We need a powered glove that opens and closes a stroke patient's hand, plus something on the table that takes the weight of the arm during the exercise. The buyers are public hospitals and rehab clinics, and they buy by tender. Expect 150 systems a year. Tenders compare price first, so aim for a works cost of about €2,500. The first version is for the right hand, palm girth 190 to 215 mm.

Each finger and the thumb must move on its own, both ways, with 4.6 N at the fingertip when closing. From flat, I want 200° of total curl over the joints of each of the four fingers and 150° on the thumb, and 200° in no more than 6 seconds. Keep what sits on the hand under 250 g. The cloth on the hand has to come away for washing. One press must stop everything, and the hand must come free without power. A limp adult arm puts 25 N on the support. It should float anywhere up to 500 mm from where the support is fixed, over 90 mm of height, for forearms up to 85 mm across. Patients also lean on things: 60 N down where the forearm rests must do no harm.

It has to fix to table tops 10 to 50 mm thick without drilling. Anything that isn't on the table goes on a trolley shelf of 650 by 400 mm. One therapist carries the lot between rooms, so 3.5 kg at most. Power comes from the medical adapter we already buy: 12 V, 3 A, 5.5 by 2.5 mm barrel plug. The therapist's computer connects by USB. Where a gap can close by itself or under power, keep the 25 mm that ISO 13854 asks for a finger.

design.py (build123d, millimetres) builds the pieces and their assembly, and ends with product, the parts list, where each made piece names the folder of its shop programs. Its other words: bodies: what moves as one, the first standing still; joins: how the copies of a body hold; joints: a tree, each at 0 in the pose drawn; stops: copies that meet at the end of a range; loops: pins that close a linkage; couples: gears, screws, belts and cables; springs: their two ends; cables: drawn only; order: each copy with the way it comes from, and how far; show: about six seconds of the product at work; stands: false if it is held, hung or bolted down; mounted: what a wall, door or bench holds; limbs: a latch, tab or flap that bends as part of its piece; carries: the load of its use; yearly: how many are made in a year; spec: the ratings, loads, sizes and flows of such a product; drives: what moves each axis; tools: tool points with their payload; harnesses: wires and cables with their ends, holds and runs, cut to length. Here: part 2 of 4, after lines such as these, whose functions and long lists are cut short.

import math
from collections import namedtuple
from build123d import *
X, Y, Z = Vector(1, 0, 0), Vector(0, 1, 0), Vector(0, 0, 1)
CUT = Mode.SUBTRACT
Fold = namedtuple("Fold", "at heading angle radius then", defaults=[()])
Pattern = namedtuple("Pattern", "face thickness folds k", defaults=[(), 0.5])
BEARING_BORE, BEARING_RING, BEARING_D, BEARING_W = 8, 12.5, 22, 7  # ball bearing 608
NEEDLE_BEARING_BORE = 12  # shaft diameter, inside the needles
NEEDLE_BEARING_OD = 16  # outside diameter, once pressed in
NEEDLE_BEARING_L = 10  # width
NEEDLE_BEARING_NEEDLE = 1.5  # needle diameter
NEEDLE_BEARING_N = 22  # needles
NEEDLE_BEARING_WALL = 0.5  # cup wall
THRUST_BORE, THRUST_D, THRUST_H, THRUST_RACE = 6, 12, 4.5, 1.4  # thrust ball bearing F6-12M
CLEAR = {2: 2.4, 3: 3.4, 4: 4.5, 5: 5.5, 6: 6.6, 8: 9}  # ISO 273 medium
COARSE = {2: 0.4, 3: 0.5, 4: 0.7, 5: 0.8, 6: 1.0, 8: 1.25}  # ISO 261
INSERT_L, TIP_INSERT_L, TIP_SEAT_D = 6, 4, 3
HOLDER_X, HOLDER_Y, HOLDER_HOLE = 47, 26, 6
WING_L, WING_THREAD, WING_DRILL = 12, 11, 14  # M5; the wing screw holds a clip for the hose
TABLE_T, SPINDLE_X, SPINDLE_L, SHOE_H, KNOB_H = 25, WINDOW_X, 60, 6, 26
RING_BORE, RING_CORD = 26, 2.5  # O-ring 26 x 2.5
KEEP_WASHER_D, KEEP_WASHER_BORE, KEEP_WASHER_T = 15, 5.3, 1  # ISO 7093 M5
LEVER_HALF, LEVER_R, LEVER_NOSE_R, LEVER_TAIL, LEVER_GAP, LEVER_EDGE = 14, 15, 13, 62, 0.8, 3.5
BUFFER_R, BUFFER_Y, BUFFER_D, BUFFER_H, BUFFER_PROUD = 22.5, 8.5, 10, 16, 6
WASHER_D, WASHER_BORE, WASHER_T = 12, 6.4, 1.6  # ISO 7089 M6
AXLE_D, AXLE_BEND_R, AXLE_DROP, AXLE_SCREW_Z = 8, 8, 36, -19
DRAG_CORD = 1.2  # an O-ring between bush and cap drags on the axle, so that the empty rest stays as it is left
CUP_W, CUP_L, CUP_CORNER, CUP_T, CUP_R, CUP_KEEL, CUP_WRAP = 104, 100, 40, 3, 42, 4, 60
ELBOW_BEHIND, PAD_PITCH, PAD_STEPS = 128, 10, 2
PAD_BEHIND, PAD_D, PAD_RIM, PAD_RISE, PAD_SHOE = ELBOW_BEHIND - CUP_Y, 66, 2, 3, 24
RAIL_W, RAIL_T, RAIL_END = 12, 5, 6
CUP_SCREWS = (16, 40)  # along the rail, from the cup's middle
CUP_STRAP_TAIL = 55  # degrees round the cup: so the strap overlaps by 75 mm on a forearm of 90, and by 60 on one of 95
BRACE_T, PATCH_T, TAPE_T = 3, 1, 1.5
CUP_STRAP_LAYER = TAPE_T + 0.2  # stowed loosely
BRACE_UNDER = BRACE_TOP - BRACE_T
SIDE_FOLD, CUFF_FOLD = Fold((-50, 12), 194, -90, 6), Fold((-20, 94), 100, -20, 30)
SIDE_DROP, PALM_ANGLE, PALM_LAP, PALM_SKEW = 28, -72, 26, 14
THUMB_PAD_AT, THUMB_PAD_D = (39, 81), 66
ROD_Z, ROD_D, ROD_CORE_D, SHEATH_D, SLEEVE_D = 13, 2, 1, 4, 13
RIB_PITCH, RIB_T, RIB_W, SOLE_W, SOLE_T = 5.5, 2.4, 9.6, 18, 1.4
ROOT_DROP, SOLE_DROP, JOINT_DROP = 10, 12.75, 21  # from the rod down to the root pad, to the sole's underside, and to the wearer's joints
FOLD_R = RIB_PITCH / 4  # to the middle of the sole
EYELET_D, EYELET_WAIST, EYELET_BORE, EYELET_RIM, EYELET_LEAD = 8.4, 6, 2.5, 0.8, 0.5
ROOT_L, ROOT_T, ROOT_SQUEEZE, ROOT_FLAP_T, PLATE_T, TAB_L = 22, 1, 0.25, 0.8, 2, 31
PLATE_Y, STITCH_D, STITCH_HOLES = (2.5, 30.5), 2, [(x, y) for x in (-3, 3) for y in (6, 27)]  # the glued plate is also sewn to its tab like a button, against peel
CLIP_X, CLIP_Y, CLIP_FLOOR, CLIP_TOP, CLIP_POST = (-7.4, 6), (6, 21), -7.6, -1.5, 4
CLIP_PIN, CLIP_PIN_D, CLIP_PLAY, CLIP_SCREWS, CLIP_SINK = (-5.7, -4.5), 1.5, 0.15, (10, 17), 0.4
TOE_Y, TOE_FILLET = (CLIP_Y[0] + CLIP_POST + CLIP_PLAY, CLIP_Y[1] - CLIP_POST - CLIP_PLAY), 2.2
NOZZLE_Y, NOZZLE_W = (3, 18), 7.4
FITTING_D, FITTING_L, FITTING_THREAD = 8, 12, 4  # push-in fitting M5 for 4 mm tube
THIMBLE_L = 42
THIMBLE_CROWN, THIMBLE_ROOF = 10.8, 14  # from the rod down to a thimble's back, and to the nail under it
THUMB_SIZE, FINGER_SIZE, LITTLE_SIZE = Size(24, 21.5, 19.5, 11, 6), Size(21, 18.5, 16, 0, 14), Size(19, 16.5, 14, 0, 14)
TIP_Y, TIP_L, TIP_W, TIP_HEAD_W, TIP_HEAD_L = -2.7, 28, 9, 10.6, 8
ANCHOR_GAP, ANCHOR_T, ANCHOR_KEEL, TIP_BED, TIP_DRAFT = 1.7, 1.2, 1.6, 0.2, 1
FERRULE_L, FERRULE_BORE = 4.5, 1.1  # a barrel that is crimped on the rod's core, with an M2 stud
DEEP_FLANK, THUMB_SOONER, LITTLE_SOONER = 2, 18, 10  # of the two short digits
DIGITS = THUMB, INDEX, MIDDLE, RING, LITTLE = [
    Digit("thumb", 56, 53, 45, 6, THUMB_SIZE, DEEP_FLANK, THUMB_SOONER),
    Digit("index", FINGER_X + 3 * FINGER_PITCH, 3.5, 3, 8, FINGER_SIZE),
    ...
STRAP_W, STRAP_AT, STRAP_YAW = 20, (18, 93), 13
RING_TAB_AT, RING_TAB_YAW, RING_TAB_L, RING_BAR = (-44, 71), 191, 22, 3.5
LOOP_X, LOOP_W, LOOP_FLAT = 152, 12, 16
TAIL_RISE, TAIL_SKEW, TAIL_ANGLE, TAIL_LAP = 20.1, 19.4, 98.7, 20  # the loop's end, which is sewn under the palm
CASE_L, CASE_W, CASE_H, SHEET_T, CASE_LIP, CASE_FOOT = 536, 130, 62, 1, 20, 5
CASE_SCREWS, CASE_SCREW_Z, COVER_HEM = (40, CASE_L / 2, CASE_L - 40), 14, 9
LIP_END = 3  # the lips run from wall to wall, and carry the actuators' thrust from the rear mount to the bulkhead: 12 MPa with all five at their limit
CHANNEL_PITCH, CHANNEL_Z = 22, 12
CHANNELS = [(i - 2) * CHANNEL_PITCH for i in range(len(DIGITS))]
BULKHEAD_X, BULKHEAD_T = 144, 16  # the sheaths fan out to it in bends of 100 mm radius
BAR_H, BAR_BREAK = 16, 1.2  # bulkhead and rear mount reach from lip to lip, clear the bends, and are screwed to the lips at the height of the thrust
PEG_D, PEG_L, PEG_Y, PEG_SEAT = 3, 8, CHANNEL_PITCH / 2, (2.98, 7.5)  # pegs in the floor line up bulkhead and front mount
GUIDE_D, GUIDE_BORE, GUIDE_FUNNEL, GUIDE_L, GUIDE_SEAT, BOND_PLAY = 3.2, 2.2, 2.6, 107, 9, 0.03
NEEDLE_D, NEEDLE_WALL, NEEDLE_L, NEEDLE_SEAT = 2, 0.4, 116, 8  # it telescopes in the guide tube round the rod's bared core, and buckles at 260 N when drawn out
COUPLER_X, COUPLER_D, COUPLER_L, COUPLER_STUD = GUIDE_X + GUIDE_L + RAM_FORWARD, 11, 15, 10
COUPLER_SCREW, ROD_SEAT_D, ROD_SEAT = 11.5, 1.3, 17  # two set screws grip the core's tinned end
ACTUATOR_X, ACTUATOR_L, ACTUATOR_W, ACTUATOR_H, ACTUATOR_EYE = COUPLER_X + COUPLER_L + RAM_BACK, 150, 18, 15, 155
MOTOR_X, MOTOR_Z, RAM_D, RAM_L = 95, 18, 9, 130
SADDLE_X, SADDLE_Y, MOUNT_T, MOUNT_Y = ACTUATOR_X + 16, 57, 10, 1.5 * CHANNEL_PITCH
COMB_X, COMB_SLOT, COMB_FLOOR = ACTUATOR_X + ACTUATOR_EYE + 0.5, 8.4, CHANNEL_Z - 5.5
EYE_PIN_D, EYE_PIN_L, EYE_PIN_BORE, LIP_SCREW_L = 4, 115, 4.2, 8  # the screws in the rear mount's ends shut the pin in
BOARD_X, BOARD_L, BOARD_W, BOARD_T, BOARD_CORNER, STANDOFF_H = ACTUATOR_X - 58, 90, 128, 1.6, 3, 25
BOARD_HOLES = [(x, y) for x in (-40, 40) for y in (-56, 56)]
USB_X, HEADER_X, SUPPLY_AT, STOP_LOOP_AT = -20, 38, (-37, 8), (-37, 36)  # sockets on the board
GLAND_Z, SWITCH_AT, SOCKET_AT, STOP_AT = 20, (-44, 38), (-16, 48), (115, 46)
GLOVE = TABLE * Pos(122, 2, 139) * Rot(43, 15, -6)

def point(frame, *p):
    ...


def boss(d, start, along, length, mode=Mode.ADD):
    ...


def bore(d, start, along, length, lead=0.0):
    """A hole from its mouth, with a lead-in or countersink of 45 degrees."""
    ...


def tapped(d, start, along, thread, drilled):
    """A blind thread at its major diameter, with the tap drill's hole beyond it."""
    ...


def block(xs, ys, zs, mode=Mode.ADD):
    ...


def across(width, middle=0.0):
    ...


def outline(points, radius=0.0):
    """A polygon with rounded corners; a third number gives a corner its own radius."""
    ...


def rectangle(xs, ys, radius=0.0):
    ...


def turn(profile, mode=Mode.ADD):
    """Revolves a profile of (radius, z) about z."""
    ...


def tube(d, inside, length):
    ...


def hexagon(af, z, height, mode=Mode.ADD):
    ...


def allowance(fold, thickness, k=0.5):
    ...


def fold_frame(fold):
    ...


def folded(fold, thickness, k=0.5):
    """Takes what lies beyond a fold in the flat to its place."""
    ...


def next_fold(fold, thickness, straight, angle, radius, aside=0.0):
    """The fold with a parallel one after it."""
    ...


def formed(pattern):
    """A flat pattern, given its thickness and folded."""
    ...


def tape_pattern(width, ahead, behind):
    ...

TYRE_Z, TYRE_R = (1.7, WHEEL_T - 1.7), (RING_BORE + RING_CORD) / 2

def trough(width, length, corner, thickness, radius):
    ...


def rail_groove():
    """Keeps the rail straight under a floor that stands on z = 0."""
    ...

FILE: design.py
def cup_liner_pattern():
    return trough(CUP_W - 7, CUP_L - 3, CUP_CORNER - 2, BRACE_T, CUP_R - BRACE_T)


def make_cup_liner():
    return formed(cup_liner_pattern())


def cup_strap_pattern():
    """Hook-and-loop tape under the cup. Its ends close over the forearm, and are stowed one on the other in the empty cup."""
    rim = CUP_W / 2 - CUP_KEEL - math.radians(CUP_WRAP) * (CUP_R + CUP_T / 2)

    def end(over):
        inside = CUP_R - BRACE_T - TAPE_T - over
        return [(CUP_KEEL, CUP_WRAP, CUP_R + CUP_T), (rim, 180, (CUP_T + BRACE_T + over) / 2), (rim, -CUP_WRAP, inside), (2 * CUP_KEEL, -CUP_WRAP, inside)]

    tail = [(rim, 180, (CUP_T + BRACE_T) / 2 + CUP_STRAP_LAYER), (rim, CUP_STRAP_TAIL, CUP_R + CUP_T + CUP_STRAP_LAYER), (2,)]
    return tape_pattern(STRAP_W, [*end(0), (rim,)], [*end(CUP_STRAP_LAYER), *tail])


def make_cup_strap():
    return formed(cup_strap_pattern())


PAD_HOLES = [PAD_BEHIND + n * PAD_PITCH for n in range(-PAD_STEPS, PAD_STEPS + 1)]
RAIL_ENDS = (CUP_SCREWS[0] - RAIL_END, PAD_HOLES[-1] + PAD_SHOE / 2)


def make_elbow_rail():
    with BuildPart() as part:
        block(across(RAIL_W), RAIL_ENDS, (-RAIL_T, 0))
        for y in CUP_SCREWS:
            bore(3, (0, y, 0), -Z, RAIL_T)  # M3
        for y in PAD_HOLES:
            bore(CLEAR[4], (0, y, 0), -Z, RAIL_T)
    return part.part


def make_elbow_pad():
    r, floor = PAD_D / 2, PAD_RISE + CUP_T
    top = floor + BRACE_T - 1
    with BuildPart() as part:
        turn([(0, PAD_RISE), (r, PAD_RISE, 2.5), (r, top, 0.9), (r - PAD_RIM, top, 0.9), (r - PAD_RIM, floor), (0, floor)])
        with BuildSketch(Plane.XY.offset(PAD_RISE)):  # its shoe on the rail
            RectangleRounded(RAIL_W + 6, PAD_SHOE, 1.5)
        extrude(amount=-PAD_RISE - RAIL_T / 2)
        rail_groove()
        bore(THUMB_SCREW_D + 1, (0, 0, 0), Z, floor)  # insert M4
    return part.part


def cushion_pattern():
    return Pattern(Face(Wire.make_circle(PAD_D / 2 - PAD_RIM - 0.5)), BRACE_T)


def make_cushion():
    return formed(cushion_pattern())


# ---------------------------------------------------------------- textiles
PALM_FOLD = next_fold(SIDE_FOLD, BRACE_T, SIDE_DROP, PALM_ANGLE, SIDE_FOLD.radius, aside=-28)
PALM = GLOVE * Pos(0, 0, BRACE_UNDER) * folded(PALM_FOLD, BRACE_T) * folded(PALM_FOLD.then[0], BRACE_T) * fold_frame(PALM_FOLD.then[0])


def brace_pattern():
    """The back of the hand, with a cuff, a wing for the wrist strap, and a flap that wraps under the palm."""
    reach = allowance(SIDE_FOLD, BRACE_T) + SIDE_DROP + allowance(PALM_FOLD.then[0], BRACE_T) + PALM_LAP
    wrap = [(-2, -43, 0), (reach, -43, 6), (reach, -13, 6), (36, -13, 5), (22, 13, 6), (-2, 13, 0)]
    side = [(*tuple(point(fold_frame(SIDE_FOLD), u, v, 0))[:2], r) for u, v, r in wrap]
    with BuildSketch() as flat:
        add(outline([(47, 1, 2), (47, 17, 8), (59, 34, 2), (51, 43, 2), (66, 60, 4), (47, 78, 4), (55, 85, 10), (76, 90, 5), (78, 99), (66, 115, 8), (36, 108), (31, 101, 0), (28, 101, 0),
                     (31, 110), (9, 128, 20), (-4, 138, 8), (-18, 135, 20), (-41, 124, 30), (-60, 109, 20), (-72, 92, 6), (-80, 86), (-83, 75, 2), (-77, 73, 2), (-71, 53.5, 2), (-59, 56.3, 0), *side], 3))
        with Locations((17, 112)):
            SlotOverall(20, 9, rotation=-22, mode=CUT)  # the wrist strap is threaded through here
    return Pattern(flat.face(), BRACE_T, (PALM_FOLD, CUFF_FOLD))


def over(fold, layers, angle=None):
    """A fold of the brace, for what is sewn on top of it."""
    return fold._replace(radius=fold.radius + BRACE_T + layers * PATCH_T, angle=angle or fold.angle)


def knuckle_patch_pattern():
    return Pattern(outline([(46, 1), (46, 17), (57, 33), (48, 44), (-24, 43), (-73, 37), (-63, -3), (-44, 0)], 2), PATCH_T, (over(SIDE_FOLD, 0),))


def back_patch_pattern():
    return Pattern(outline([(-31, 44), (50, 45), (64, 60), (44, 78), (22, 81), (15, 81), (12, 95), (-11, 89)], 2), PATCH_T)


def cuff_patch_pattern():
    return Pattern(outline([(-55, 84), (-24, 90), (-6, 114), (-21, 131), (-57, 109), (-61, 101)], 2), PATCH_T, (over(CUFF_FOLD, 0)._replace(at=tuple(point(fold_frame(CUFF_FOLD), 0, 20, 0))[:2]),))


def wing_patch_pattern():
    return Pattern(outline([(-3, 134), (1, 124), (21, 117.5), (9, 127)], 0.5), PATCH_T)


def size_tab_pattern():
    return Pattern(outline([(-44.5, 0.5), (-45, 24), (-61, 22), (-56, -1)], 1), PATCH_T, (over(SIDE_FOLD, 1, -35),))


def wrist_strap_pattern():
    return Pattern(rectangle((0, 165), across(STRAP_W), 2), TAPE_T, (Fold((61, 0), 37, -124, 11),))


def palm_strap_pattern():
    with BuildSketch() as flat:
        add(rectangle((0, PULL_X + 11), across(STRAP_W), 2))
        with Locations((PULL_X, 0)):
            Circle(PULL_D / 2, mode=CUT)
    return Pattern(flat.face(), TAPE_T)


def ring_tab_pattern():
    """Webbing that goes round the ring's bar and is sewn down on itself."""
    radius, extra = RING_BAR / 2 + 0.05, 35
    middle, a = radius + PATCH_T / 2, math.radians(extra)
    slope = (2 * middle * math.cos(a) - PATCH_T) / math.sin(a)
    fold = next_fold(Fold((RING_TAB_L, 0), 0, 180 + extra, radius), PATCH_T, slope, -extra, radius)
    back = RING_TAB_L - 2 * middle * math.sin(a) - slope * math.cos(a)
    return Pattern(rectangle((0, fold.then[0].at[0] + allowance(fold.then[0], PATCH_T) + back), across(STRAP_W - 2), 1), PATCH_T, (fold,))


def root_tab_pattern():
    return Pattern(rectangle(across(SOLE_W), (0, TAB_L), 2), PATCH_T)


def thumb_pad_pattern():
    """Cushions the thumb's root on the ball of the thumb."""
    return Pattern(Face(Wire.make_circle(THUMB_PAD_D / 2)), BRACE_T)


def lever_loop_pattern():
    """The glove is parked by this hook-and-loop tape, which closes on itself under the lever."""
    inner = [(LOOP_FLAT / 2, -180, LEVER_NOSE_R), (LOOP_FLAT,)]
    outer = [(LOOP_FLAT / 2, -180, LEVER_NOSE_R + TAPE_T / 2), (LOOP_FLAT, -90, LEVER_NOSE_R + TAPE_T), (TAIL_RISE, TAIL_ANGLE, 2, TAIL_SKEW), (TAIL_LAP,)]
    return tape_pattern(LOOP_W, inner, outer)


def make_brace():
    return formed(brace_pattern())


def make_knuckle_patch():
    return formed(knuckle_patch_pattern())


def make_back_patch():
    return formed(back_patch_pattern())


def make_cuff_patch():
    return formed(cuff_patch_pattern())


def make_wing_patch():
    return formed(wing_patch_pattern())


def make_size_tab():
    return formed(size_tab_pattern())


def make_wrist_strap():
    return formed(wrist_strap_pattern())


def make_palm_strap():
    return formed(palm_strap_pattern())


def make_ring_tab():
    return formed(ring_tab_pattern())


def make_root_tab():
    return formed(root_tab_pattern())


def make_thumb_pad():
    return formed(thumb_pad_pattern())


def make_lever_loop():
    return formed(lever_loop_pattern())


def make_strap_ring():
    with BuildPart() as part:
        with BuildSketch():
            add(rectangle((-RING_BAR / 2, 8), across(STRAP_W + 2 * RING_BAR), 4))
            add(rectangle((RING_BAR / 2, 8 - RING_BAR), across(STRAP_W), 0.8), mode=CUT)
        extrude(amount=RING_BAR / 2, both=True)
        fillet(part.edges().filter_by(Plane.XY), 1.5)
    return part.part


PULL_X, PULL_D = 179, 14


def make_pull_eye():
    with BuildPart() as part:
        hole, rim = PULL_D / 2 - 1, PULL_D / 2 + 1.5
        turn([(hole, -1.2, 0.5), (rim, -1.2, 0.8), (rim, 0), (PULL_D / 2, 0), (PULL_D / 2, TAPE_T), (rim, TAPE_T), (rim, TAPE_T + 1.2, 0.8), (hole, TAPE_T + 1.2, 0.5)])
    return part.part


# ---------------------------------------------------------------- digits, each piece in the frame of its rib
EYELET_END = RIB_T / 2 + EYELET_RIM
EYELET_CONE = [(EYELET_D / 2, EYELET_END - EYELET_LEAD), (EYELET_WAIST / 2 - 0.2, EYELET_END)]  # leads a rim through its rib


def make_eyelet():
    half = [(EYELET_WAIST / 2, RIB_T / 2), (EYELET_D / 2, RIB_T / 2), *EYELET_CONE, (EYELET_BORE / 2, EYELET_END)]
    with BuildPart() as part:
        turn([*half, *[(r, -z) for r, z in half[::-1]]])
    return part.part


def tip_foot(extra, start, short):
    half, end = TIP_W / 2 + extra, TIP_Y - TIP_L + short - extra
    return outline([(-half, start), (-half, end, half - 0.2), (half, end, half - 0.2), (half, start)])


def tip_plate(extra, short, zs):
    """A layer of the tip, with draft to both sides."""
    with BuildPart() as plate:
        with BuildSketch(Plane.YZ):
            add(rectangle((TIP_Y - TIP_L - 1, 0), zs))
        extrude(amount=TIP_W, both=True, taper=TIP_DRAFT)
        extrude(tip_foot(extra, TIP_Y, short), amount=THIMBLE_ROOF, dir=-Z, mode=Mode.INTERSECT)
    return plate.part


def tip_anchor(short):
    """The tip's foot, with the keel and the plate that lie in the thimble's back."""
    top = -ROOT_DROP - ANCHOR_GAP
    with BuildPart() as anchor:
        with BuildSketch(Plane.XY.offset(-ROOT_DROP)):
            add(tip_foot(0, TIP_Y, short))
        extrude(amount=2)
        fillet(anchor.edges().group_by(Axis.Z)[-1].sort_by(Axis.Y)[:-1], 0.9)
        add(tip_plate(0, short, across(2 * TIP_BED, -ROOT_DROP)))
        add(tip_plate(-0.5, short, (top - ANCHOR_T, top)))
        block(across(ANCHOR_KEEL), (TIP_Y - TIP_L + short + 2, TIP_Y), (top - TIP_BED, -ROOT_DROP))
    return anchor.part


def tip_cores(mode=CUT):
    """The seat of the insert, and the pocket that keeps the head's walls even."""
    boss(TIP_SEAT_D, (0, TIP_Y, 0), -Y, TIP_INSERT_L + 1.5, mode)
    extrude(Plane.XZ.offset(-TIP_Y) * rectangle(across(5), (-7.8, -3.2), 1), amount=TIP_HEAD_L - 2.5, taper=TIP_DRAFT, mode=mode)


def make_tip(short=0):
    head_end = TIP_Y - TIP_HEAD_L
    with BuildPart() as part:
        with BuildSketch(Plane.XZ.offset(-TIP_Y)):
            add(outline([(-TIP_W / 2, 1 - ROOT_DROP), (TIP_W / 2, 1 - ROOT_DROP), (TIP_HEAD_W / 2 + 0.3, 4.4, 4.4), (-TIP_HEAD_W / 2 - 0.3, 4.4, 4.4)]))
        extrude(amount=TIP_HEAD_L, dir=-Y)
        fillet(part.faces().sort_by(Axis.Y)[0].edges().sort_by(Axis.Z)[1:], 2.5)
        add(tip_anchor(short))
        with BuildSketch(Plane.YZ):  # fin
            add(outline([(head_end + 3, 3.5), (head_end, 3.5, 2), (head_end - 7 + short / 2, -4.5, 10), (TIP_Y - TIP_L + short + 2, -9), (head_end + 3, -9)]))
        extrude(amount=1.5, both=True)
        tip_cores()
    return part.part


def make_thumb_tip():
    return make_tip(THUMB_SIZE.short)


def finger_form(d, tip, start):
    """A round-ended finger along -y."""
    with BuildPart() as form:
        with BuildSketch(Plane.YZ):
            with BuildLine():
                Polyline((tip, 0), (start, 0), (start, -d / 2), (tip + d / 2, -d / 2))
                RadiusArc((tip + d / 2, -d / 2), (tip, 0), d / 2)
            make_face()
        revolve(axis=Axis.Y)
    return form.part


def finger_room(size, start):
    """The oval bore of a thimble."""
    form = finger_form(size.width, size.short - THIMBLE_L + (size.d - size.width) / 2, start)
    oval = form.solid().transform_geometry(Matrix([[1, 0, 0, 0], [0, 1, 0, 0], [0, 0, size.height / size.width, 0]]))
    return Pos(0, 0, -THIMBLE_ROOF - size.height / 2) * oval


CLIP_BOSS_D = 4.6
CREST_R, SLIT_R = FOLD_R + SOLE_T / 2, FOLD_R - SOLE_T / 2


def thimble(size):
    with BuildPart() as cap:
        add(Pos(0, 0, -THIMBLE_CROWN - size.d / 2) * finger_form(size.d, size.short - THIMBLE_L, -SLIT_R))
        with BuildSketch(Plane.XY.offset(-ROOT_DROP)):  # flat land for the tip
            add(tip_foot(0.8, -SLIT_R, size.short))
        extrude(amount=-5)
        with BuildSketch(Plane.XZ.offset(SLIT_R)):  # the sole ends on this shoulder
            add(rectangle(across(SOLE_W), (-JOINT_DROP, -ROOT_DROP), 1))
        extrude(amount=RIB_T)
        with BuildSketch(Plane.YZ):  # open under the last joint
            add(outline([(1, -16), (3 - size.mouth, -16, 4), (-size.mouth - 2, -36), (1, -36)]))
        extrude(amount=size.d, both=True, mode=CUT)
        add(finger_room(size, 1), mode=CUT)
    return cap.part


def guide_rib(foot):
    with BuildPart() as lug:
        with BuildSketch(Plane.XZ):
            half = [(RIB_W / 2 + 2, foot), (RIB_W / 2, foot + 3, 3), (RIB_W / 2, 0)]
            add(outline([*half, *[(-p[0], *p[1:]) for p in half[::-1]]]))
            Circle(RIB_W / 2)
        extrude(amount=RIB_T / 2, both=True)
        fillet(lug.edges().filter_by(Plane.XZ).filter_by_position(Axis.Z, foot + 0.1, RIB_W), 0.6)
        bore(EYELET_WAIST, (0, -RIB_T / 2, 0), Y, RIB_T)
    return lug.part


def root_y(digit):
    return (digit.ribs - 1) * RIB_PITCH


def guide_blank(digit):
    """A guide in the frame of its last rib, before the tip's room is taken out."""
    root, under, trough = root_y(digit), -ROOT_DROP - ROOT_T, CREST_R - SOLE_DROP
    crest, ribs = trough + digit.flank, [n * RIB_PITCH for n in range(digit.ribs)]
    with BuildPart() as blank:
        with BuildSketch(Plane.YZ):  # the sole: a crest under each rib, and a trough between two
            with BuildSketch(mode=Mode.PRIVATE) as bend:
                Circle(CREST_R)
                Circle(SLIT_R, mode=CUT)
                split(bisect_by=Plane.XZ, keep=Keep.BOTTOM)
            for y in ribs:
                add(Pos(y, crest) * bend.face())
                add([rectangle(across(SOLE_T, y + s * FOLD_R), (trough, crest)) for s in (-1, 1)])
            for y in ribs[1:]:
                add(Pos(y - RIB_PITCH / 2, trough) * Rot(0, 0, 180) * bend.face())
        extrude(amount=SOLE_W / 2, both=True)
        with Locations(*[(0, y, 0) for y in ribs]):
            add(guide_rib(crest + FOLD_R))
        with BuildSketch(Plane.XY.offset(under)):  # the root pad's thin flap covers the plate's stitches
            add(outline([(-SOLE_W / 2, root + SLIT_R), (SOLE_W / 2, root + SLIT_R), (SOLE_W / 2, root + TAB_L, 2), (-SOLE_W / 2, root + TAB_L, 2)]))
        extrude(amount=ROOT_FLAP_T)
        block(across(SOLE_W), (root + SLIT_R, root + ROOT_L), (under, ROOT_SQUEEZE - ROOT_DROP))  # the clip squeezes this part
        for y in CLIP_SCREWS:
            bore(CLIP_BOSS_D, (0, root + y, under), Z, 2 * ROOT_T)
        add(thimble(digit.size))
    return blank.part


def guide(digit):
    with BuildPart() as part:
        add(guide_blank(digit))
        add(tip_anchor(digit.size.short), mode=CUT)
    return part.part


def make_thumb_guide():
    return guide(THUMB)


def make_finger_guide():
    return guide(INDEX)


def make_middle_guide():
    return guide(MIDDLE)


def make_little_guide():
    return guide(LITTLE)


def make_ferrule():
    """No thicker than the rod, so that a guide unscrews from it and slides off."""
    with BuildPart() as part:
        turn([(0, -FERRULE_L), (ROD_D / 2, -FERRULE_L), (ROD_D / 2, TIP_INSERT_L - 0.3), (ROD_D / 2 - 0.3, TIP_INSERT_L), (0, TIP_INSERT_L)])
        bore(FERRULE_BORE, (0, 0, -FERRULE_L), Z, FERRULE_L - 1)
    return part.part


def root_plate_pattern():
    """Its turned-up edge keeps the pad square."""
    half = SOLE_W / 2 - 1
    lip = Fold((-half, ROOT_L / 2), 180, 90, PLATE_T)
    edge = -half - allowance(lip, PLATE_T, 0.38) - 2.2
    with BuildSketch(mode=Mode.PRIVATE) as flat:
        add(outline([(edge, PLATE_Y[0]), (half, PLATE_Y[0]), (half, PLATE_Y[1]), (1.5 - half, PLATE_Y[1]), (1.5 - half, ROOT_L), (edge, ROOT_L)], 1))
        with Locations(*STITCH_HOLES):
            Circle(STITCH_D / 2, mode=CUT)
    return Pattern(flat.face(), PLATE_T, (lip,), 0.38)


def make_root_plate():
    with BuildPart() as part:
        add(formed(root_plate_pattern()))
        for y in CLIP_SCREWS:
            bore(2, (0, y, 0), Z, PLATE_T)  # M2
    return part.part


def make_root_clip():
    with BuildPart() as part:
        with BuildSketch(Plane.XY.offset(-ROOT_DROP)):
            add(rectangle(CLIP_X, CLIP_Y, 1.2))
        extrude(amount=ROOT_DROP + CLIP_TOP)
        fillet(part.edges().group_by(Axis.Z)[-1], 1)
        block(across(NOZZLE_W + 2 * CLIP_PLAY), CLIP_Y, (CLIP_FLOOR, 0), CUT)
        block((CLIP_X[0], 0), (CLIP_Y[0] + CLIP_POST, CLIP_Y[1] - CLIP_POST), (CLIP_FLOOR, 0), CUT)  # the block's toe lies between two posts, under their pin
        bore(CLIP_PIN_D, (CLIP_PIN[0], CLIP_Y[1], CLIP_PIN[1]), -Y, CLIP_Y[1] - CLIP_Y[0])
        for y in CLIP_SCREWS:  # bosses reach through the pad to the plate
            boss(CLIP_BOSS_D, (0, y, -ROOT_DROP), -Z, ROOT_T)
            bore(CLEAR[2], (0, y, CLIP_FLOOR - CLIP_SINK), -Z, 6, 1.05)
            bore(4.5, (0, y, CLIP_FLOOR), -Z, CLIP_SINK)
    return part.part


NOZZLE_THREAD, NOZZLE_DRILL, NOZZLE_LEAD = 6, 8, 0.4


def root_block_section(toe=False):
    r, end, top = NOZZLE_W / 2, CLIP_X[0] + 0.6, CLIP_PIN[1] - CLIP_PIN_D / 2
    flank = [(-r, top, TOE_FILLET), (end, top), (end, CLIP_FLOOR)] if toe else [(-r, CLIP_FLOOR)]
    return outline([(r, CLIP_FLOOR), (r, r, r - 0.1), (-r, r, r - 0.1), *flank])


def make_root_block():
    with BuildPart() as part:
        for toe, (start, end) in enumerate((NOZZLE_Y, TOE_Y)):
            with BuildSketch(Plane.XZ.offset(-start)):
                add(root_block_section(toe))
            extrude(amount=end - start, dir=Y)
        tapped(5, (0, NOZZLE_Y[1], 0), -Y, NOZZLE_THREAD, NOZZLE_DRILL)  # M5 port of the push-in fitting
        bore(EYELET_BORE, (0, NOZZLE_Y[0], 0), Y, NOZZLE_Y[1], NOZZLE_LEAD)
    return part.part


# ---------------------------------------------------------------- drive unit
BRAKE_K = 0.38
BRAKE_BEND = allowance(Fold(None, 0, 90, SHEET_T), SHEET_T, BRAKE_K)
COVER_HALF = CASE_W / 2 + SHEET_T


def up_wall(height):
    """How far a height on a wall lies, in the flat, beyond the wall's inner face."""
    return height - 2 * SHEET_T + BRAKE_BEND


def tray_pattern():
    side, top, lip = CASE_W / 2 - SHEET_T, -up_wall(CASE_H), CASE_W / 2 + up_wall(CASE_LIP)
    neck = SHEET_T - BRAKE_BEND - 1
    corner = [(top, COVER_HALF - 0.2, 2.5), (neck, COVER_HALF - 0.2), (neck, side - 1, 0.7), (LIP_END, side - 1, 0.7), (LIP_END, lip, 2)]
    half = [*corner, *[(CASE_L - p[0], *p[1:]) for p in corner[::-1]]]
    with BuildSketch() as flat:
        add(outline([*half, *[(p[0], -p[1], *p[2:]) for p in half[::-1]]]))
        for (y, z), d in (((0, GLAND_Z), 20.2), (SWITCH_AT, 20), (SOCKET_AT, 12.2)):
            with Locations((-up_wall(z), y)):
                Circle(d / 2, mode=CUT)
        with Locations(*FLOOR_SCREWS):
            Circle(CLEAR[3] / 2, mode=CUT)
        with Locations(*FLOOR_PEGS):
            Circle(PEG_D / 2 + 0.05, mode=CUT)
        with Locations(*[(x, s * (CASE_W / 2 + up_wall(CASE_SCREW_Z))) for x in CASE_SCREWS for s in (-1, 1)]):
            Circle(4.2 / 2, mode=CUT)  # clinch nuts M3
        with Locations(*[(x, s * (CASE_W / 2 + up_wall(CHANNEL_Z))) for x in LIP_SCREWS for s in (-1, 1)]):
            Circle(CLEAR[5] / 2, mode=CUT)
    places = [((SHEET_T, 0), 180), ((CASE_L - SHEET_T, 0), 0), ((CASE_L / 2, side), 90), ((CASE_L / 2, -side), 270)]
    return Pattern(flat.face(), SHEET_T, [Fold(at, heading, 90, SHEET_T) for at, heading in places[::-1]], BRAKE_K)


FLOOR_SCREWS = [*[(x, s * y) for x, y in ((BULKHEAD_X + BULKHEAD_T / 2, MOUNT_Y), (SADDLE_X, SADDLE_Y), (COMB_X, MOUNT_Y)) for s in (-1, 1)],
                *[(BOARD_X + x, y) for x, y in BOARD_HOLES]]
FLOOR_PEGS = [(x, s * PEG_Y) for x in (BULKHEAD_X + BULKHEAD_T / 2, SADDLE_X) for s in (-1, 1)]
LIP_SCREWS = (BULKHEAD_X + BULKHEAD_T / 2, ACTUATOR_X + ACTUATOR_EYE)


def cover_pattern():
    def down(z):
        return COVER_HALF + up_wall(CASE_H - z)

    with BuildSketch() as flat:
        add(rectangle((-SHEET_T, CASE_L + SHEET_T), across(2 * down(COVER_HEM)), 2))
        with Locations(STOP_AT):
            Circle(16.2 / 2, mode=CUT)
        with Locations(*[(x, s * down(CASE_SCREW_Z)) for x in CASE_SCREWS for s in (-1, 1)]):
            Circle(3.6 / 2, mode=CUT)
        with Locations(*[(x, s * down(COVER_HEM)) for x in LIP_SCREWS for s in (-1, 1)]):
            SlotCenterToCenter(2 * (CHANNEL_Z - COVER_HEM), 11, rotation=90, mode=CUT)  # it lifts off over the screws in the lips
        with Locations((BOARD_X + USB_X, -down(STANDOFF_H + BOARD_T + 5.5))):
            RectangleRounded(17, 16, 2, mode=CUT)  # USB type B plug
        with Locations(*[(ACTUATOR_X + MOTOR_X + 16, s * down(40)) for s in (-1, 1)]):
            with GridLocations(8, 0, 9, 1):
                SlotOverall(24, 3, rotation=90, mode=CUT)  # vents beside the motors
    return Pattern(flat.face(), SHEET_T, [Fold((CASE_L / 2, s * (COVER_HALF - SHEET_T)), s * 90, -90, SHEET_T) for s in (-1, 1)], BRAKE_K)


def make_tray():
    return formed(tray_pattern())


def make_cover():
    return formed(cover_pattern())


PORT_THREAD, PORT_DRILL, FOOT_THREAD, FOOT_DRILL, LIP_THREAD, LIP_DRILL = 4.5, 6, 6.5, 8, 9, 11


def cross_bar(thickness):
    """A bar from lip to lip, with two threads in its foot."""
    with BuildPart() as bar:
        block(across(thickness), across(CASE_W), (0, BAR_H))
        chamfer(bar.edges().filter_by(Axis.X).group_by(Axis.Z)[0], BAR_BREAK)
        for s in (-1, 1):
            tapped(3, (0, s * MOUNT_Y, 0), Z, FOOT_THREAD, FOOT_DRILL)
    return bar.part


def make_bulkhead():
    half = BULKHEAD_T / 2
    with BuildPart() as part:
        add(cross_bar(BULKHEAD_T))
        for y in CHANNELS:  # a sheath's fitting on one side, a guide tube on the other
            tapped(5, (-half, y, CHANNEL_Z), X, PORT_THREAD, PORT_DRILL)
            bore(EYELET_BORE, (-half, y, CHANNEL_Z), X, BULKHEAD_T)
            bore(GUIDE_D + BOND_PLAY, (half, y, CHANNEL_Z), -X, GUIDE_SEAT, 0.3)
        for s in (-1, 1):
            bore(PEG_SEAT[0], (0, s * PEG_Y, 0), Z, PEG_SEAT[1])
            tapped(5, (0, s * CASE_W / 2, CHANNEL_Z), -Y * s, LIP_THREAD, LIP_DRILL)
    return part.part


def make_guide_tube(length=GUIDE_L):
    with BuildPart() as part:
        boss(GUIDE_D, (0, 0, 0), Z, length)
        bore(GUIDE_BORE, (0, 0, length), -Z, length, (GUIDE_FUNNEL - GUIDE_BORE) / 2)
    return part.part


def make_long_guide_tube():
    return make_guide_tube(GUIDE_L + THUMB_SOONER)


def make_little_guide_tube():
    return make_guide_tube(GUIDE_L + LITTLE_SOONER)


def make_needle():
    return tube(NEEDLE_D, NEEDLE_D - 2 * NEEDLE_WALL, NEEDLE_L)


COUPLER_END = COUPLER_L + COUPLER_STUD
COUPLER_PROFILE = [(COUPLER_D / 2 - 0.5, 0), (COUPLER_D / 2, 0.5), (COUPLER_D / 2, COUPLER_L), (3.1, COUPLER_L), (3.1, COUPLER_L + 2), (4, COUPLER_L + 2), (4, COUPLER_END - 0.8), (3.2, COUPLER_END)]


def make_coupler():
    with BuildPart() as part:
        turn([(0, 0), *COUPLER_PROFILE, (0, COUPLER_END)])  # M8 stud for the actuator's ram
        bore(NEEDLE_D + BOND_PLAY, (0, 0, 0), Z, NEEDLE_SEAT, 0.3)
        bore(ROD_SEAT_D, (0, 0, 0), Z, ROD_SEAT)
        bore(3, (-COUPLER_D / 2, 0, COUPLER_SCREW), X, COUPLER_D)  # M3 for a set screw from each side
    return part.part


def make_front_mount():
    """A bar across the five channels, pegged to the floor and screwed down by two inserts."""
    half, height = SADDLE_Y + 4, CHANNEL_Z + ACTUATOR_H / 2 + 3
    with BuildPart() as part:
        with BuildSketch(Plane.YZ):
            add(outline([(-half, 0), (half, 0), (half, height, 3), (-half, height, 3)]))
        extrude(amount=MOUNT_T / 2, both=True)
        for s in (-1, 1):
            boss(PEG_D - 0.1, (0, s * PEG_Y, 0), -Z, SHEET_T + 0.5)
        chamfer(part.edges().group_by(Axis.Z)[0], 0.4)
        for y in CHANNELS:
            block(across(MOUNT_T), across(ACTUATOR_W + 0.4, y), across(ACTUATOR_H + 0.4, CHANNEL_Z + 0.2), CUT)
        chamfer([e for w in part.faces().sort_by(Axis.X)[-1].inner_wires() for e in w.edges()], 0.6)
        for s in (-1, 1):
            bore(4, (0, s * SADDLE_Y, 0), Z, INSERT_L + 2)
    return part.part


EYE_PIN_X = ACTUATOR_X + ACTUATOR_EYE - COMB_X


def make_rear_mount():
    with BuildPart() as part:
        add(cross_bar(MOUNT_T))
        for y in CHANNELS:
            block(across(MOUNT_T), across(COMB_SLOT, y), (COMB_FLOOR, BAR_H), CUT)
        bore(EYE_PIN_BORE, (EYE_PIN_X, -CASE_W / 2, CHANNEL_Z), Y, CASE_W)
        for s in (-1, 1):
            bore(5, (EYE_PIN_X, s * CASE_W / 2, CHANNEL_Z), -Y * s, LIP_THREAD)  # M5
    return part.part


def make_board():
    with BuildPart() as part:
        with BuildSketch():
            RectangleRounded(BOARD_L, BOARD_W, BOARD_CORNER)
            with Locations(*BOARD_HOLES):
                Circle(3.2 / 2, mode=CUT)
        extrude(amount=BOARD_T)
    return part.part


# ---------------------------------------------------------------- bought parts
def make_sunk_screw(d, length):
    """ISO 10642."""
    with BuildPart() as part:
        turn([(0, 0), (1.12 * d, 0), (d / 2, -0.62 * d), (d / 2, 0.1 * d - length), (0.4 * d, -length), (0, -length)])
        hexagon(0.62 * d, -0.44 * d, d, CUT)
    return part.part

def make_button_screw(d, length):
    """ISO 7380."""
    with BuildPart() as part:
        turn([(0, 0.55 * d), (0.38 * d, 0.55 * d), (0.8 * d, 0.36 * d, 0.6 * d), (0.95 * d, 0.08 * d), (0.95 * d, 0), (d / 2, 0), (d / 2, 0.12 * d - length), (0.38 * d, -length), (0, -length)])
        hexagon(0.62 * d, 0.22 * d, d, CUT)
    return part.part


def make_cap_screw(d, length, head):
    """ISO 4762."""
    with BuildPart() as part:
        turn([(0, d), (0.45 * head, d), (head / 2, 0.9 * d), (head / 2, 0), (d / 2, 0), (d / 2, 0.1 * d - length), (0.4 * d, -length), (0, -length)])
        hexagon(d * 5 / 6, 0.45 * d, d, CUT)
    return part.part


def make_set_screw():
    with BuildPart() as part:
        turn([(0, 0), (1.5, 0), (1.5, -3.65), (1.15, -4), (0, -4)])
        hexagon(1.5, -1.2, 2, CUT)
    return part.part


def make_pin(d, length):
    with BuildPart() as part:
        boss(d, (0, 0, 0), Z, length)
        chamfer(part.edges().filter_by(GeomType.CIRCLE), 0.1 * d)
    return part.part


def make_spring_pin(d, length):
    """ISO 8752, as it sits in its hole."""
    with BuildPart() as part:
        add(tube(d, 0.6 * d, length))
        block(across(0.15 * d), (0, d), (0, length), CUT)
    return part.part


def make_lock_nut(d, af, body, height):
    """ISO 7040."""
    with BuildPart() as part:
        hexagon(af, 0, body)
        turn([(0, body), (0.47 * af, body), (0.4 * af, height), (0, height)])
        bore(d, (0, 0, 0), Z, height)
    return part.part


def make_ball_washer():
    return tube(WASHER_D, WASHER_BORE, WASHER_T)


def make_insert(d, length):
    with BuildPart() as part:
        boss(d + 1, (0, 0, 0), -Z, length)
        bore(d, (0, 0, 0), -Z, length)
    return part.part


def make_clinch_nut():
    with BuildPart() as part:
        turn([(1.5, -0.9), (2.1, -0.9), (2.1, 0), (3.15, 0), (3.15, 1.5), (1.5, 1.5)])
    return part.part


def make_inner_ring():
    return tube(BEARING_RING, BEARING_BORE, BEARING_W)


def make_outer_ring():
    """With its shields."""
    half = [(BEARING_RING / 2 + 0.05, 0.3), (9.5, 0.3), (9.5, 0), (BEARING_D / 2, 0)]
    with BuildPart() as part:
        turn([*half, *[(r, BEARING_W - z) for r, z in half[::-1]]])
    return part.part


def make_thrust_race():
    return tube(THRUST_D, THRUST_BORE + 0.2, THRUST_RACE)


def make_thrust_bearing():
    """The shaft's race, with the balls and their cage."""
    return tube(THRUST_D - 0.2, THRUST_BORE, THRUST_H - THRUST_RACE)


def make_keep_washer():
    return tube(KEEP_WASHER_D, KEEP_WASHER_BORE, KEEP_WASHER_T)


def make_o_ring():
    with BuildPart() as part:
        Torus(TYRE_R, RING_CORD / 2)
    return part.part


def make_drag_ring():
    with BuildPart() as part:
        Torus((AXLE_D + DRAG_CORD) / 2, DRAG_CORD / 2)
    return part.part


def make_foot(d, height):
    with BuildPart() as part:
        turn([(0, 0), (d / 2, 0), (0.42 * d, -height), (0, -height)])
    return part.part


def make_buffer():
    with BuildPart() as part:
        boss(BUFFER_D, (0, 0, 0), Z, BUFFER_H)
    return part.part


TIE_MOUNT_W, TIE_MOUNT_H = 12.5, 3.2


def make_tie_mount():
    with BuildPart() as part:
        extrude(rectangle(across(TIE_MOUNT_W), across(TIE_MOUNT_W), 1), amount=1)
        block(across(7), across(4), (0, TIE_MOUNT_H))
        block(across(3.2), across(4), (1, TIE_MOUNT_H - 0.9), CUT)
    return part.part


def make_plug():
    with BuildPart() as part:
        turn([(0, 1.2), (4.25, 1.2, 1), (4.25, 0), (HOLDER_HOLE / 2 + 0.2, 0), (HOLDER_HOLE / 2 + 0.2, -7), (HOLDER_HOLE / 2 - 0.4, -8), (0, -8)])
    return part.part


def make_ball_knob():
    with BuildPart() as part:
        with Locations((0, 0, 8)):
            Sphere(10)
        bore(20, (0, 0, 0), -Z, 5)
        bore(5, (0, 0, 0), Z, 10.1, 0.4)
    return part.part


def make_wing_screw():
    with BuildPart() as part:
        with BuildSketch(Plane.YZ):
            add(outline([(-4, 7), (4, 7), (10, 13, 3), (10, 20, 4), (-10, 20, 4), (-10, 13, 3)]))
        extrude(amount=2, both=True)
        boss(9, (0, 0, 0), Z, 12)  # its neck lifts the wings over the hose clip
        boss(5, (0, 0, 0), -Z, WING_L)
    return part.part


def make_spindle():
    with BuildPart() as part:
        hexagon(10, -10, 6)  # the knob is moulded round this head
        turn([(0, -4), (4, -4), (4, SPINDLE_L), (2.5, SPINDLE_L), (2.5, SPINDLE_L + 2), (3, SPINDLE_L + 3), (2, SPINDLE_L + 4), (0, SPINDLE_L + 4)])
    return part.part


def make_star_knob():
    with BuildPart() as part:
        with BuildSketch(Plane.XY.offset(-KNOB_H / 2)) as star:
            Circle(20)
            with PolarLocations(22.4, 7):
                Circle(6, mode=CUT)
            fillet(star.vertices(), 2.4)
        extrude(amount=-KNOB_H / 2)
        fillet(part.edges().group_by(Axis.Z)[0], 1.5)
        boss(16, (0, 0, 0), -Z, KNOB_H / 2)
        hexagon(10, -10, 6, CUT)
        bore(8, (0, 0, 0), -Z, 4)
    return part.part


def make_thrust_pad():
    with BuildPart() as part:
        turn([(2.55, 0), (7, 0), (12.5, 3), (12.5, SHOE_H), (0, SHOE_H), (0, 4), (2.05, 4), (3.05, 3), (2.55, 2)])
    return part.part


def make_fitting():
    with BuildPart() as part:
        turn([(1.25, -FITTING_THREAD), (2.1, -FITTING_THREAD), (2.5, 0.4 - FITTING_THREAD), (2.5, 0), (3.3, 0), (3.3, 2.6), (FITTING_D / 2, 3.1), (FITTING_D / 2, FITTING_L - 0.4),
              (FITTING_D / 2 - 0.4, FITTING_L), (2.8, FITTING_L), (2.8, FITTING_L - 4), (2.1, FITTING_L - 4), (2.1, 2), (1.25, 2)])
    return part.part


def make_fitting_collar():
    with BuildPart() as part:
        turn([(2.1, FITTING_L - 4), (2.8, FITTING_L - 4), (2.8, FITTING_L + 0.6), (FITTING_D / 2, FITTING_L + 0.6), (FITTING_D / 2, FITTING_L + 1.6, 0.4), (2.1, FITTING_L + 1.6)])
    return part.part


def make_actuator():
    """Miniature linear actuator: the ram's tube, with the motor above it and the gears behind."""
    with BuildPart() as part:
        with BuildSketch(Plane.YZ):
            RectangleRounded(ACTUATOR_W, ACTUATOR_H, 2)
        extrude(amount=ACTUATOR_L)
        with BuildSketch(Plane.YZ.offset(MOTOR_X)):
            with Locations((0, MOTOR_Z / 2 + 2)):
                SlotCenterToCenter(MOTOR_Z - 4, ACTUATOR_W - 1, rotation=90)
        extrude(amount=ACTUATOR_L - MOTOR_X)
        with BuildSketch(Plane.YZ.offset(ACTUATOR_L)):
            add(rectangle(across(ACTUATOR_W + 2), (-9, MOTOR_Z + 10), 5))
        extrude(amount=-14)
        with BuildSketch(Plane.XZ):
            with Locations((ACTUATOR_EYE - 4, 0)):
                SlotCenterToCenter(8, 9)
        extrude(amount=4, both=True)
        bore(4.1, (ACTUATOR_EYE, -4, 0), Y, 8)
        bore(RAM_D + 0.1, (0, 0, 0), X, RAM_L)
    return part.part


def make_ram():
    with BuildPart() as part:
        boss(RAM_D, (0, 0, 0), Z, RAM_L)
        bore(8, (0, 0, 0), Z, COUPLER_STUD + 2)
    return part.part


# ---------------------------------------------------------------- bought units, to their data sheets
def make_needle_bearing_cup():
    with BuildPart() as cup:
        Cylinder(NEEDLE_BEARING_OD / 2, NEEDLE_BEARING_L)
        fillet(cup.edges().filter_by(GeomType.CIRCLE), 0.8 * NEEDLE_BEARING_WALL)  # drawn and rolled over
        Cylinder(NEEDLE_BEARING_OD / 2 - NEEDLE_BEARING_WALL, NEEDLE_BEARING_L - 2 * NEEDLE_BEARING_WALL, mode=Mode.SUBTRACT)
        Cylinder(NEEDLE_BEARING_BORE / 2 + 0.2 * NEEDLE_BEARING_NEEDLE, NEEDLE_BEARING_L, mode=Mode.SUBTRACT)  # the lips keep the cage in
    return Pos(0, 0, NEEDLE_BEARING_L / 2) * cup.part


def make_needle_bearing_needles():
    middle, room = (NEEDLE_BEARING_BORE + NEEDLE_BEARING_NEEDLE) / 2, NEEDLE_BEARING_L - 2 * NEEDLE_BEARING_WALL
    with BuildPart() as needles:
        Cylinder(middle + 0.25 * NEEDLE_BEARING_NEEDLE, room - 0.2)  # the cage
        Cylinder(middle - 0.2 * NEEDLE_BEARING_NEEDLE, room, mode=Mode.SUBTRACT)
        with PolarLocations(middle, NEEDLE_BEARING_N):
            Cylinder(NEEDLE_BEARING_NEEDLE / 2 - 0.01, room - 0.4 * NEEDLE_BEARING_NEEDLE - 0.6)
    return Pos(0, 0, NEEDLE_BEARING_L / 2) * needles.part


P_CLIP_NYLON_D = 13  # diameter of the cable or bundle that it holds
P_CLIP_NYLON_W = 12  # width of the band
P_CLIP_NYLON_T = 1.4  # thickness of the band
P_CLIP_NYLON_BEND = 1  # inner radius of the upper leg's bend
P_CLIP_NYLON_HOLE = 5.3  # screw hole
P_CLIP_NYLON_HX = 14.5  # from the cable's axis to the screw
P_CLIP_NYLON_END = 20.5  # from the cable's axis to the legs' end


def make_p_clip_nylon_band():
    r, b = P_CLIP_NYLON_D / 2 + P_CLIP_NYLON_T / 2, P_CLIP_NYLON_BEND + P_CLIP_NYLON_T / 2  # to the middle of the band: the loop, the upper leg's bend
    zl, zu = r + P_CLIP_NYLON_T / 2, 1.5 * P_CLIP_NYLON_T + 0.2
    fall = math.asin((zl - zu - b) / (r + b))
    xb = (r + b) * math.cos(fall)
    deg = math.degrees(fall)
    with BuildPart() as band:
        with BuildLine(Plane.XZ) as path:
            Line((P_CLIP_NYLON_END, P_CLIP_NYLON_T / 2), (0, P_CLIP_NYLON_T / 2))
            CenterArc((0, zl), r, -90, -270 - deg)
            CenterArc((xb, zu + b), b, 180 - deg, 90 + deg)
            Line((xb, zu), (P_CLIP_NYLON_END, zu))
        with BuildSketch(Plane(origin=(P_CLIP_NYLON_END, 0, P_CLIP_NYLON_T / 2), x_dir=(0, 1, 0), z_dir=(-1, 0, 0))):
            Rectangle(P_CLIP_NYLON_W, P_CLIP_NYLON_T)
        sweep(path=path.line)
        with Locations((P_CLIP_NYLON_HX, 0)):
            Cylinder(P_CLIP_NYLON_HOLE / 2, 10, mode=Mode.SUBTRACT)
        fillet(band.edges().filter_by(Axis.Z).group_by(Axis.X)[-1], 0.4 * P_CLIP_NYLON_W)  # the legs' rounded ends
    return band.part


THUMB_SCREW_D = 4  # thread diameter, major
THUMB_SCREW_L = 10  # length under the head
THUMB_SCREW_HEAD = 16  # head diameter
THUMB_SCREW_K = 3.5  # height of the knurled disc
THUMB_SCREW_N = 46  # grooves of the knurl


def make_thumb_screw():
    with BuildPart() as screw:
        boss(THUMB_SCREW_HEAD, (0, 0, 0), Z, THUMB_SCREW_K)
        chamfer(screw.edges().filter_by(GeomType.CIRCLE), 0.12 * THUMB_SCREW_K)
        with Locations((0, 0, THUMB_SCREW_K / 2)), PolarLocations(THUMB_SCREW_HEAD / 2, THUMB_SCREW_N):
            Box(0.6, 0.6, THUMB_SCREW_K, rotation=(0, 0, 45), mode=CUT)  # straight knurl
        boss(THUMB_SCREW_D, (0, 0, 0), -Z, THUMB_SCREW_L)
        chamfer(screw.faces().sort_by(Axis.Z)[0].edges(), 0.6 * COARSE[THUMB_SCREW_D])
    return screw.part


CROSS_DOWEL_M = 6  # thread's major diameter
CROSS_DOWEL_D = 10  # barrel diameter
CROSS_DOWEL_L = 14  # barrel length
CROSS_DOWEL_E = 7  # thread's axis below the slotted end
CROSS_DOWEL_SLOT = 1.5  # slot width and depth


def make_cross_dowel_barrel():
    with BuildPart() as barrel:
        Cylinder(CROSS_DOWEL_D / 2, CROSS_DOWEL_L, align=(Align.CENTER, Align.CENTER, Align.MAX))
        chamfer(barrel.edges().filter_by(GeomType.CIRCLE), 0.5)
        with Locations(Location((0, 0, -CROSS_DOWEL_E), (0, 90, 0))):  # the cross thread
            Cylinder(CROSS_DOWEL_M / 2, 2 * CROSS_DOWEL_D, mode=Mode.SUBTRACT)
        Box(2 * CROSS_DOWEL_D, CROSS_DOWEL_SLOT, 2 * CROSS_DOWEL_SLOT, mode=Mode.SUBTRACT)  # the slot shows which way the thread runs
    return barrel.part


HEXAGON_STANDOFF_M = 3  # thread, major diameter
HEXAGON_STANDOFF_L = 25  # length
HEXAGON_STANDOFF_AF = 5.5  # width across flats
HEXAGON_STANDOFF_DEPTH = 8  # thread depth from each end; half of L where it runs right through


def make_hexagon_standoff_standoff():
    up = (Align.CENTER, Align.CENTER, Align.MIN)
    with BuildPart() as standoff:
        Cylinder(0.59 * HEXAGON_STANDOFF_AF, HEXAGON_STANDOFF_L, align=up)
        chamfer(standoff.edges().filter_by(GeomType.CIRCLE), 0.08 * HEXAGON_STANDOFF_AF)  # turned ends, which cut the hexagon's corners
        with BuildSketch():
            RegularPolygon(HEXAGON_STANDOFF_AF / 2, 6, major_radius=False, rotation=30)
        extrude(amount=HEXAGON_STANDOFF_L, mode=Mode.INTERSECT)
        with Locations((0, 0, 0), (0, 0, HEXAGON_STANDOFF_L - HEXAGON_STANDOFF_DEPTH)):
            Cylinder(HEXAGON_STANDOFF_M / 2, HEXAGON_STANDOFF_DEPTH, align=up, mode=Mode.SUBTRACT)  # threads, at their major diameter
    return standoff.part


CABLE_GLAND_D = 20  # entry thread, major diameter
CABLE_GLAND_TL = 9  # length of the entry thread, from the hexagon
CABLE_GLAND_RING = 1  # sealing ring under the hexagon, squeezed
CABLE_GLAND_S = 25  # spanner size of body and dome nut
CABLE_GLAND_H = 27  # height above the panel, tightened
CABLE_GLAND_HEX = 6.5  # top of the body's hexagon above the panel
CABLE_GLAND_NECK = 21.2  # neck inside the dome nut
CABLE_GLAND_SEAL = 17.2  # outside of the seal
CABLE_GLAND_CMAX = 13  # thickest cable
CABLE_GLAND_NS = 26  # spanner size of the locknut
CABLE_GLAND_NT = 6  # thickness of the locknut
CABLE_GLAND_PANEL = 2  # panel between sealing ring and locknut, as drawn


def cable_gland_helper(s, z, h):
    with BuildPart() as hexagon:
        with Locations((0, 0, z)):
            Cylinder(0.578 * s, h, align=(Align.CENTER, Align.CENTER, Align.MIN))
        chamfer(hexagon.faces().sort_by(Axis.Z)[-1].edges(), 0.05 * s)
        with BuildSketch(Plane.XY.offset(z)):
            RegularPolygon(s / 2, 6, major_radius=False)
        extrude(amount=h, mode=Mode.INTERSECT)
    return hexagon.part


def make_cable_gland_body():
    r, top, end = CABLE_GLAND_D / 2, 0.66 * CABLE_GLAND_H, CABLE_GLAND_RING - CABLE_GLAND_TL
    with BuildPart() as body:
        add(cable_gland_helper(CABLE_GLAND_S, CABLE_GLAND_RING, CABLE_GLAND_HEX - CABLE_GLAND_RING))
        with BuildSketch(Plane.XZ):  # entry thread below, neck for the dome nut above
            Polygon((0, end), (r - 0.7, end), (r, end + 0.7), (r, CABLE_GLAND_RING + 0.5), (CABLE_GLAND_NECK / 2, CABLE_GLAND_RING + 0.5), (CABLE_GLAND_NECK / 2, top), (0, top), align=None)
        revolve(axis=Axis.Z)
        with BuildSketch(Plane.XZ):  # cable bore, and the pocket of the seal
            Polygon((0, -CABLE_GLAND_TL - 1), (CABLE_GLAND_CMAX / 2 + 0.4, -CABLE_GLAND_TL - 1), (CABLE_GLAND_CMAX / 2 + 0.4, CABLE_GLAND_HEX), (CABLE_GLAND_SEAL / 2, CABLE_GLAND_HEX), (CABLE_GLAND_SEAL / 2, top + 1), (0, top + 1), align=None)
        revolve(axis=Axis.Z, mode=Mode.SUBTRACT)
    return body.part


def make_cable_gland_seal():
    with BuildPart() as seal:
        with BuildSketch(Plane.XZ):
            Polygon((CABLE_GLAND_CMAX / 2, CABLE_GLAND_HEX), (CABLE_GLAND_SEAL / 2 - 0.05, CABLE_GLAND_HEX), (CABLE_GLAND_SEAL / 2 - 0.05, 0.7 * CABLE_GLAND_H), (CABLE_GLAND_CMAX / 2 + 0.6, 0.93 * CABLE_GLAND_H), (CABLE_GLAND_CMAX / 2, 0.93 * CABLE_GLAND_H), align=None)
        revolve(axis=Axis.Z)
        with BuildSketch():  # the sealing ring under the hexagon
            Circle(CABLE_GLAND_S / 2)
            Circle(CABLE_GLAND_D / 2 + 0.1, mode=Mode.SUBTRACT)
        extrude(amount=CABLE_GLAND_RING)
    return seal.part


def make_cable_gland_dome_nut():
    low, mouth = CABLE_GLAND_HEX + 1, CABLE_GLAND_CMAX / 2 + 0.7
    with BuildPart() as nut:
        add(cable_gland_helper(CABLE_GLAND_S, low, 0.64 * CABLE_GLAND_H - low))
        with BuildSketch(Plane.XZ):  # the rounded dome
            with BuildLine():
                Polyline((0, low), (0.48 * CABLE_GLAND_S, low), (0.48 * CABLE_GLAND_S, 0.7 * CABLE_GLAND_H))
                RadiusArc((0.48 * CABLE_GLAND_S, 0.7 * CABLE_GLAND_H), (mouth + 0.5, CABLE_GLAND_H), -0.42 * CABLE_GLAND_S)
                Polyline((mouth + 0.5, CABLE_GLAND_H), (0, CABLE_GLAND_H), (0, low))
            make_face()
        revolve(axis=Axis.Z)
        with BuildSketch(Plane.XZ):  # thread, then the cone that squeezes the seal
            Polygon((0, low - 1), (CABLE_GLAND_NECK / 2 + 0.05, low - 1), (CABLE_GLAND_NECK / 2 + 0.05, 0.67 * CABLE_GLAND_H), (CABLE_GLAND_SEAL / 2, 0.7 * CABLE_GLAND_H + 0.1), (mouth, 0.93 * CABLE_GLAND_H), (mouth, CABLE_GLAND_H + 1), (0, CABLE_GLAND_H + 1), align=None)
        revolve(axis=Axis.Z, mode=Mode.SUBTRACT)
    return nut.part


def make_cable_gland_locknut():
    with BuildPart() as nut:
        add(cable_gland_helper(CABLE_GLAND_NS, CABLE_GLAND_PANEL, CABLE_GLAND_NT), rotation=(180, 0, 0))
        Cylinder(CABLE_GLAND_D / 2 + 0.05, 4 * CABLE_GLAND_H, mode=Mode.SUBTRACT)
    return nut.part


DC_PANEL_SOCKET_PIN = 2.45  # centre pin
DC_PANEL_SOCKET_MOUTH = 6.3  # opening for the plug
DC_PANEL_SOCKET_FLANGE = 13.8  # flange diameter
DC_PANEL_SOCKET_FLANGE_H = 2  # flange height
DC_PANEL_SOCKET_NECK = 12  # major diameter of the neck's thread
DC_PANEL_SOCKET_FLATS = 11  # across the neck's two flats
DC_PANEL_SOCKET_LEN = 14  # neck length behind the panel's front
DC_PANEL_SOCKET_DEEP = 10  # depth that the plug enters
DC_PANEL_SOCKET_PANEL = 2  # panel thickness as drawn
DC_PANEL_SOCKET_NUT = 14  # nut, across flats
DC_PANEL_SOCKET_NUT_H = 4.3  # nut height
DC_PANEL_SOCKET_TAGS = [[0, 0], [0, -4], [0, 4]]  # solder tags, as [x, y]: centre pin, sleeve, switch
DC_PANEL_SOCKET_TAG = [2.2, 0.4, 4.5]  # tag: width, thickness, length


def make_dc_panel_socket_body():
    with BuildPart() as body:
        Cylinder(DC_PANEL_SOCKET_NECK / 2, DC_PANEL_SOCKET_LEN, align=(Align.CENTER, Align.CENTER, Align.MAX))
        Box(DC_PANEL_SOCKET_NECK, DC_PANEL_SOCKET_FLATS, 2 * DC_PANEL_SOCKET_LEN, mode=Mode.INTERSECT)  # two flats keep it from turning
        Cylinder(DC_PANEL_SOCKET_FLANGE / 2, DC_PANEL_SOCKET_FLANGE_H, align=(Align.CENTER, Align.CENTER, Align.MIN))
        chamfer(body.edges().group_by(Axis.Z)[-1], 0.5)
        with Locations((0, 0, DC_PANEL_SOCKET_FLANGE_H)):
            Cylinder(DC_PANEL_SOCKET_MOUTH / 2, DC_PANEL_SOCKET_DEEP, align=(Align.CENTER, Align.CENTER, Align.MAX), mode=Mode.SUBTRACT)
    return body.part


def make_dc_panel_socket_metal():
    wide, thick, long = DC_PANEL_SOCKET_TAG
    with BuildPart() as metal:
        with Locations((0, 0, DC_PANEL_SOCKET_FLANGE_H - DC_PANEL_SOCKET_DEEP)):
            Cylinder(DC_PANEL_SOCKET_PIN / 2, DC_PANEL_SOCKET_DEEP - 1, align=(Align.CENTER, Align.CENTER, Align.MIN))
        fillet(metal.edges().group_by(Axis.Z)[-1], 0.3 * DC_PANEL_SOCKET_PIN)
        for x, y in DC_PANEL_SOCKET_TAGS:
            with Locations((x, y, -DC_PANEL_SOCKET_LEN - long / 2)):
                Box(wide, thick, long)
            with Locations(Location((x, y, -DC_PANEL_SOCKET_LEN - 0.65 * long), (90, 0, 0))):
                Cylinder(0.28 * wide, 2, mode=Mode.SUBTRACT)  # wire eye
    return metal.part


def make_dc_panel_socket_nut():
    with BuildPart() as nut:
        with BuildSketch(Plane.XY.offset(-DC_PANEL_SOCKET_PANEL)):
            RegularPolygon(DC_PANEL_SOCKET_NUT / 2, 6, major_radius=False, rotation=30)
            Circle(DC_PANEL_SOCKET_NECK / 2 + 0.02, mode=Mode.SUBTRACT)
        extrude(amount=-DC_PANEL_SOCKET_NUT_H)
    return nut.part


ROUND_ROCKER_SWITCH_HOLE = 20  # hole in the panel
ROUND_ROCKER_SWITCH_BEZEL = 23  # bezel's diameter
ROUND_ROCKER_SWITCH_LIP = 2  # bezel's height above the panel
ROUND_ROCKER_SWITCH_PANEL_MIN = 0.8  # thinnest panel
ROUND_ROCKER_SWITCH_PANEL_MAX = 2.5  # thickest panel
ROUND_ROCKER_SWITCH_DEPTH = 14  # body behind the panel's front, without terminals
ROUND_ROCKER_SWITCH_BALL = 16.6  # rocker's diameter
ROUND_ROCKER_SWITCH_TIP = 10  # rocker's tilt to either side
ROUND_ROCKER_SWITCH_TABS = [(0, -3.5), (0, 3.5)]  # terminals' places
ROUND_ROCKER_SWITCH_TAB = 4.8  # terminals' width
ROUND_ROCKER_SWITCH_TAB_T = 0.8  # terminals' thickness
ROUND_ROCKER_SWITCH_TAB_L = 8  # terminals' length
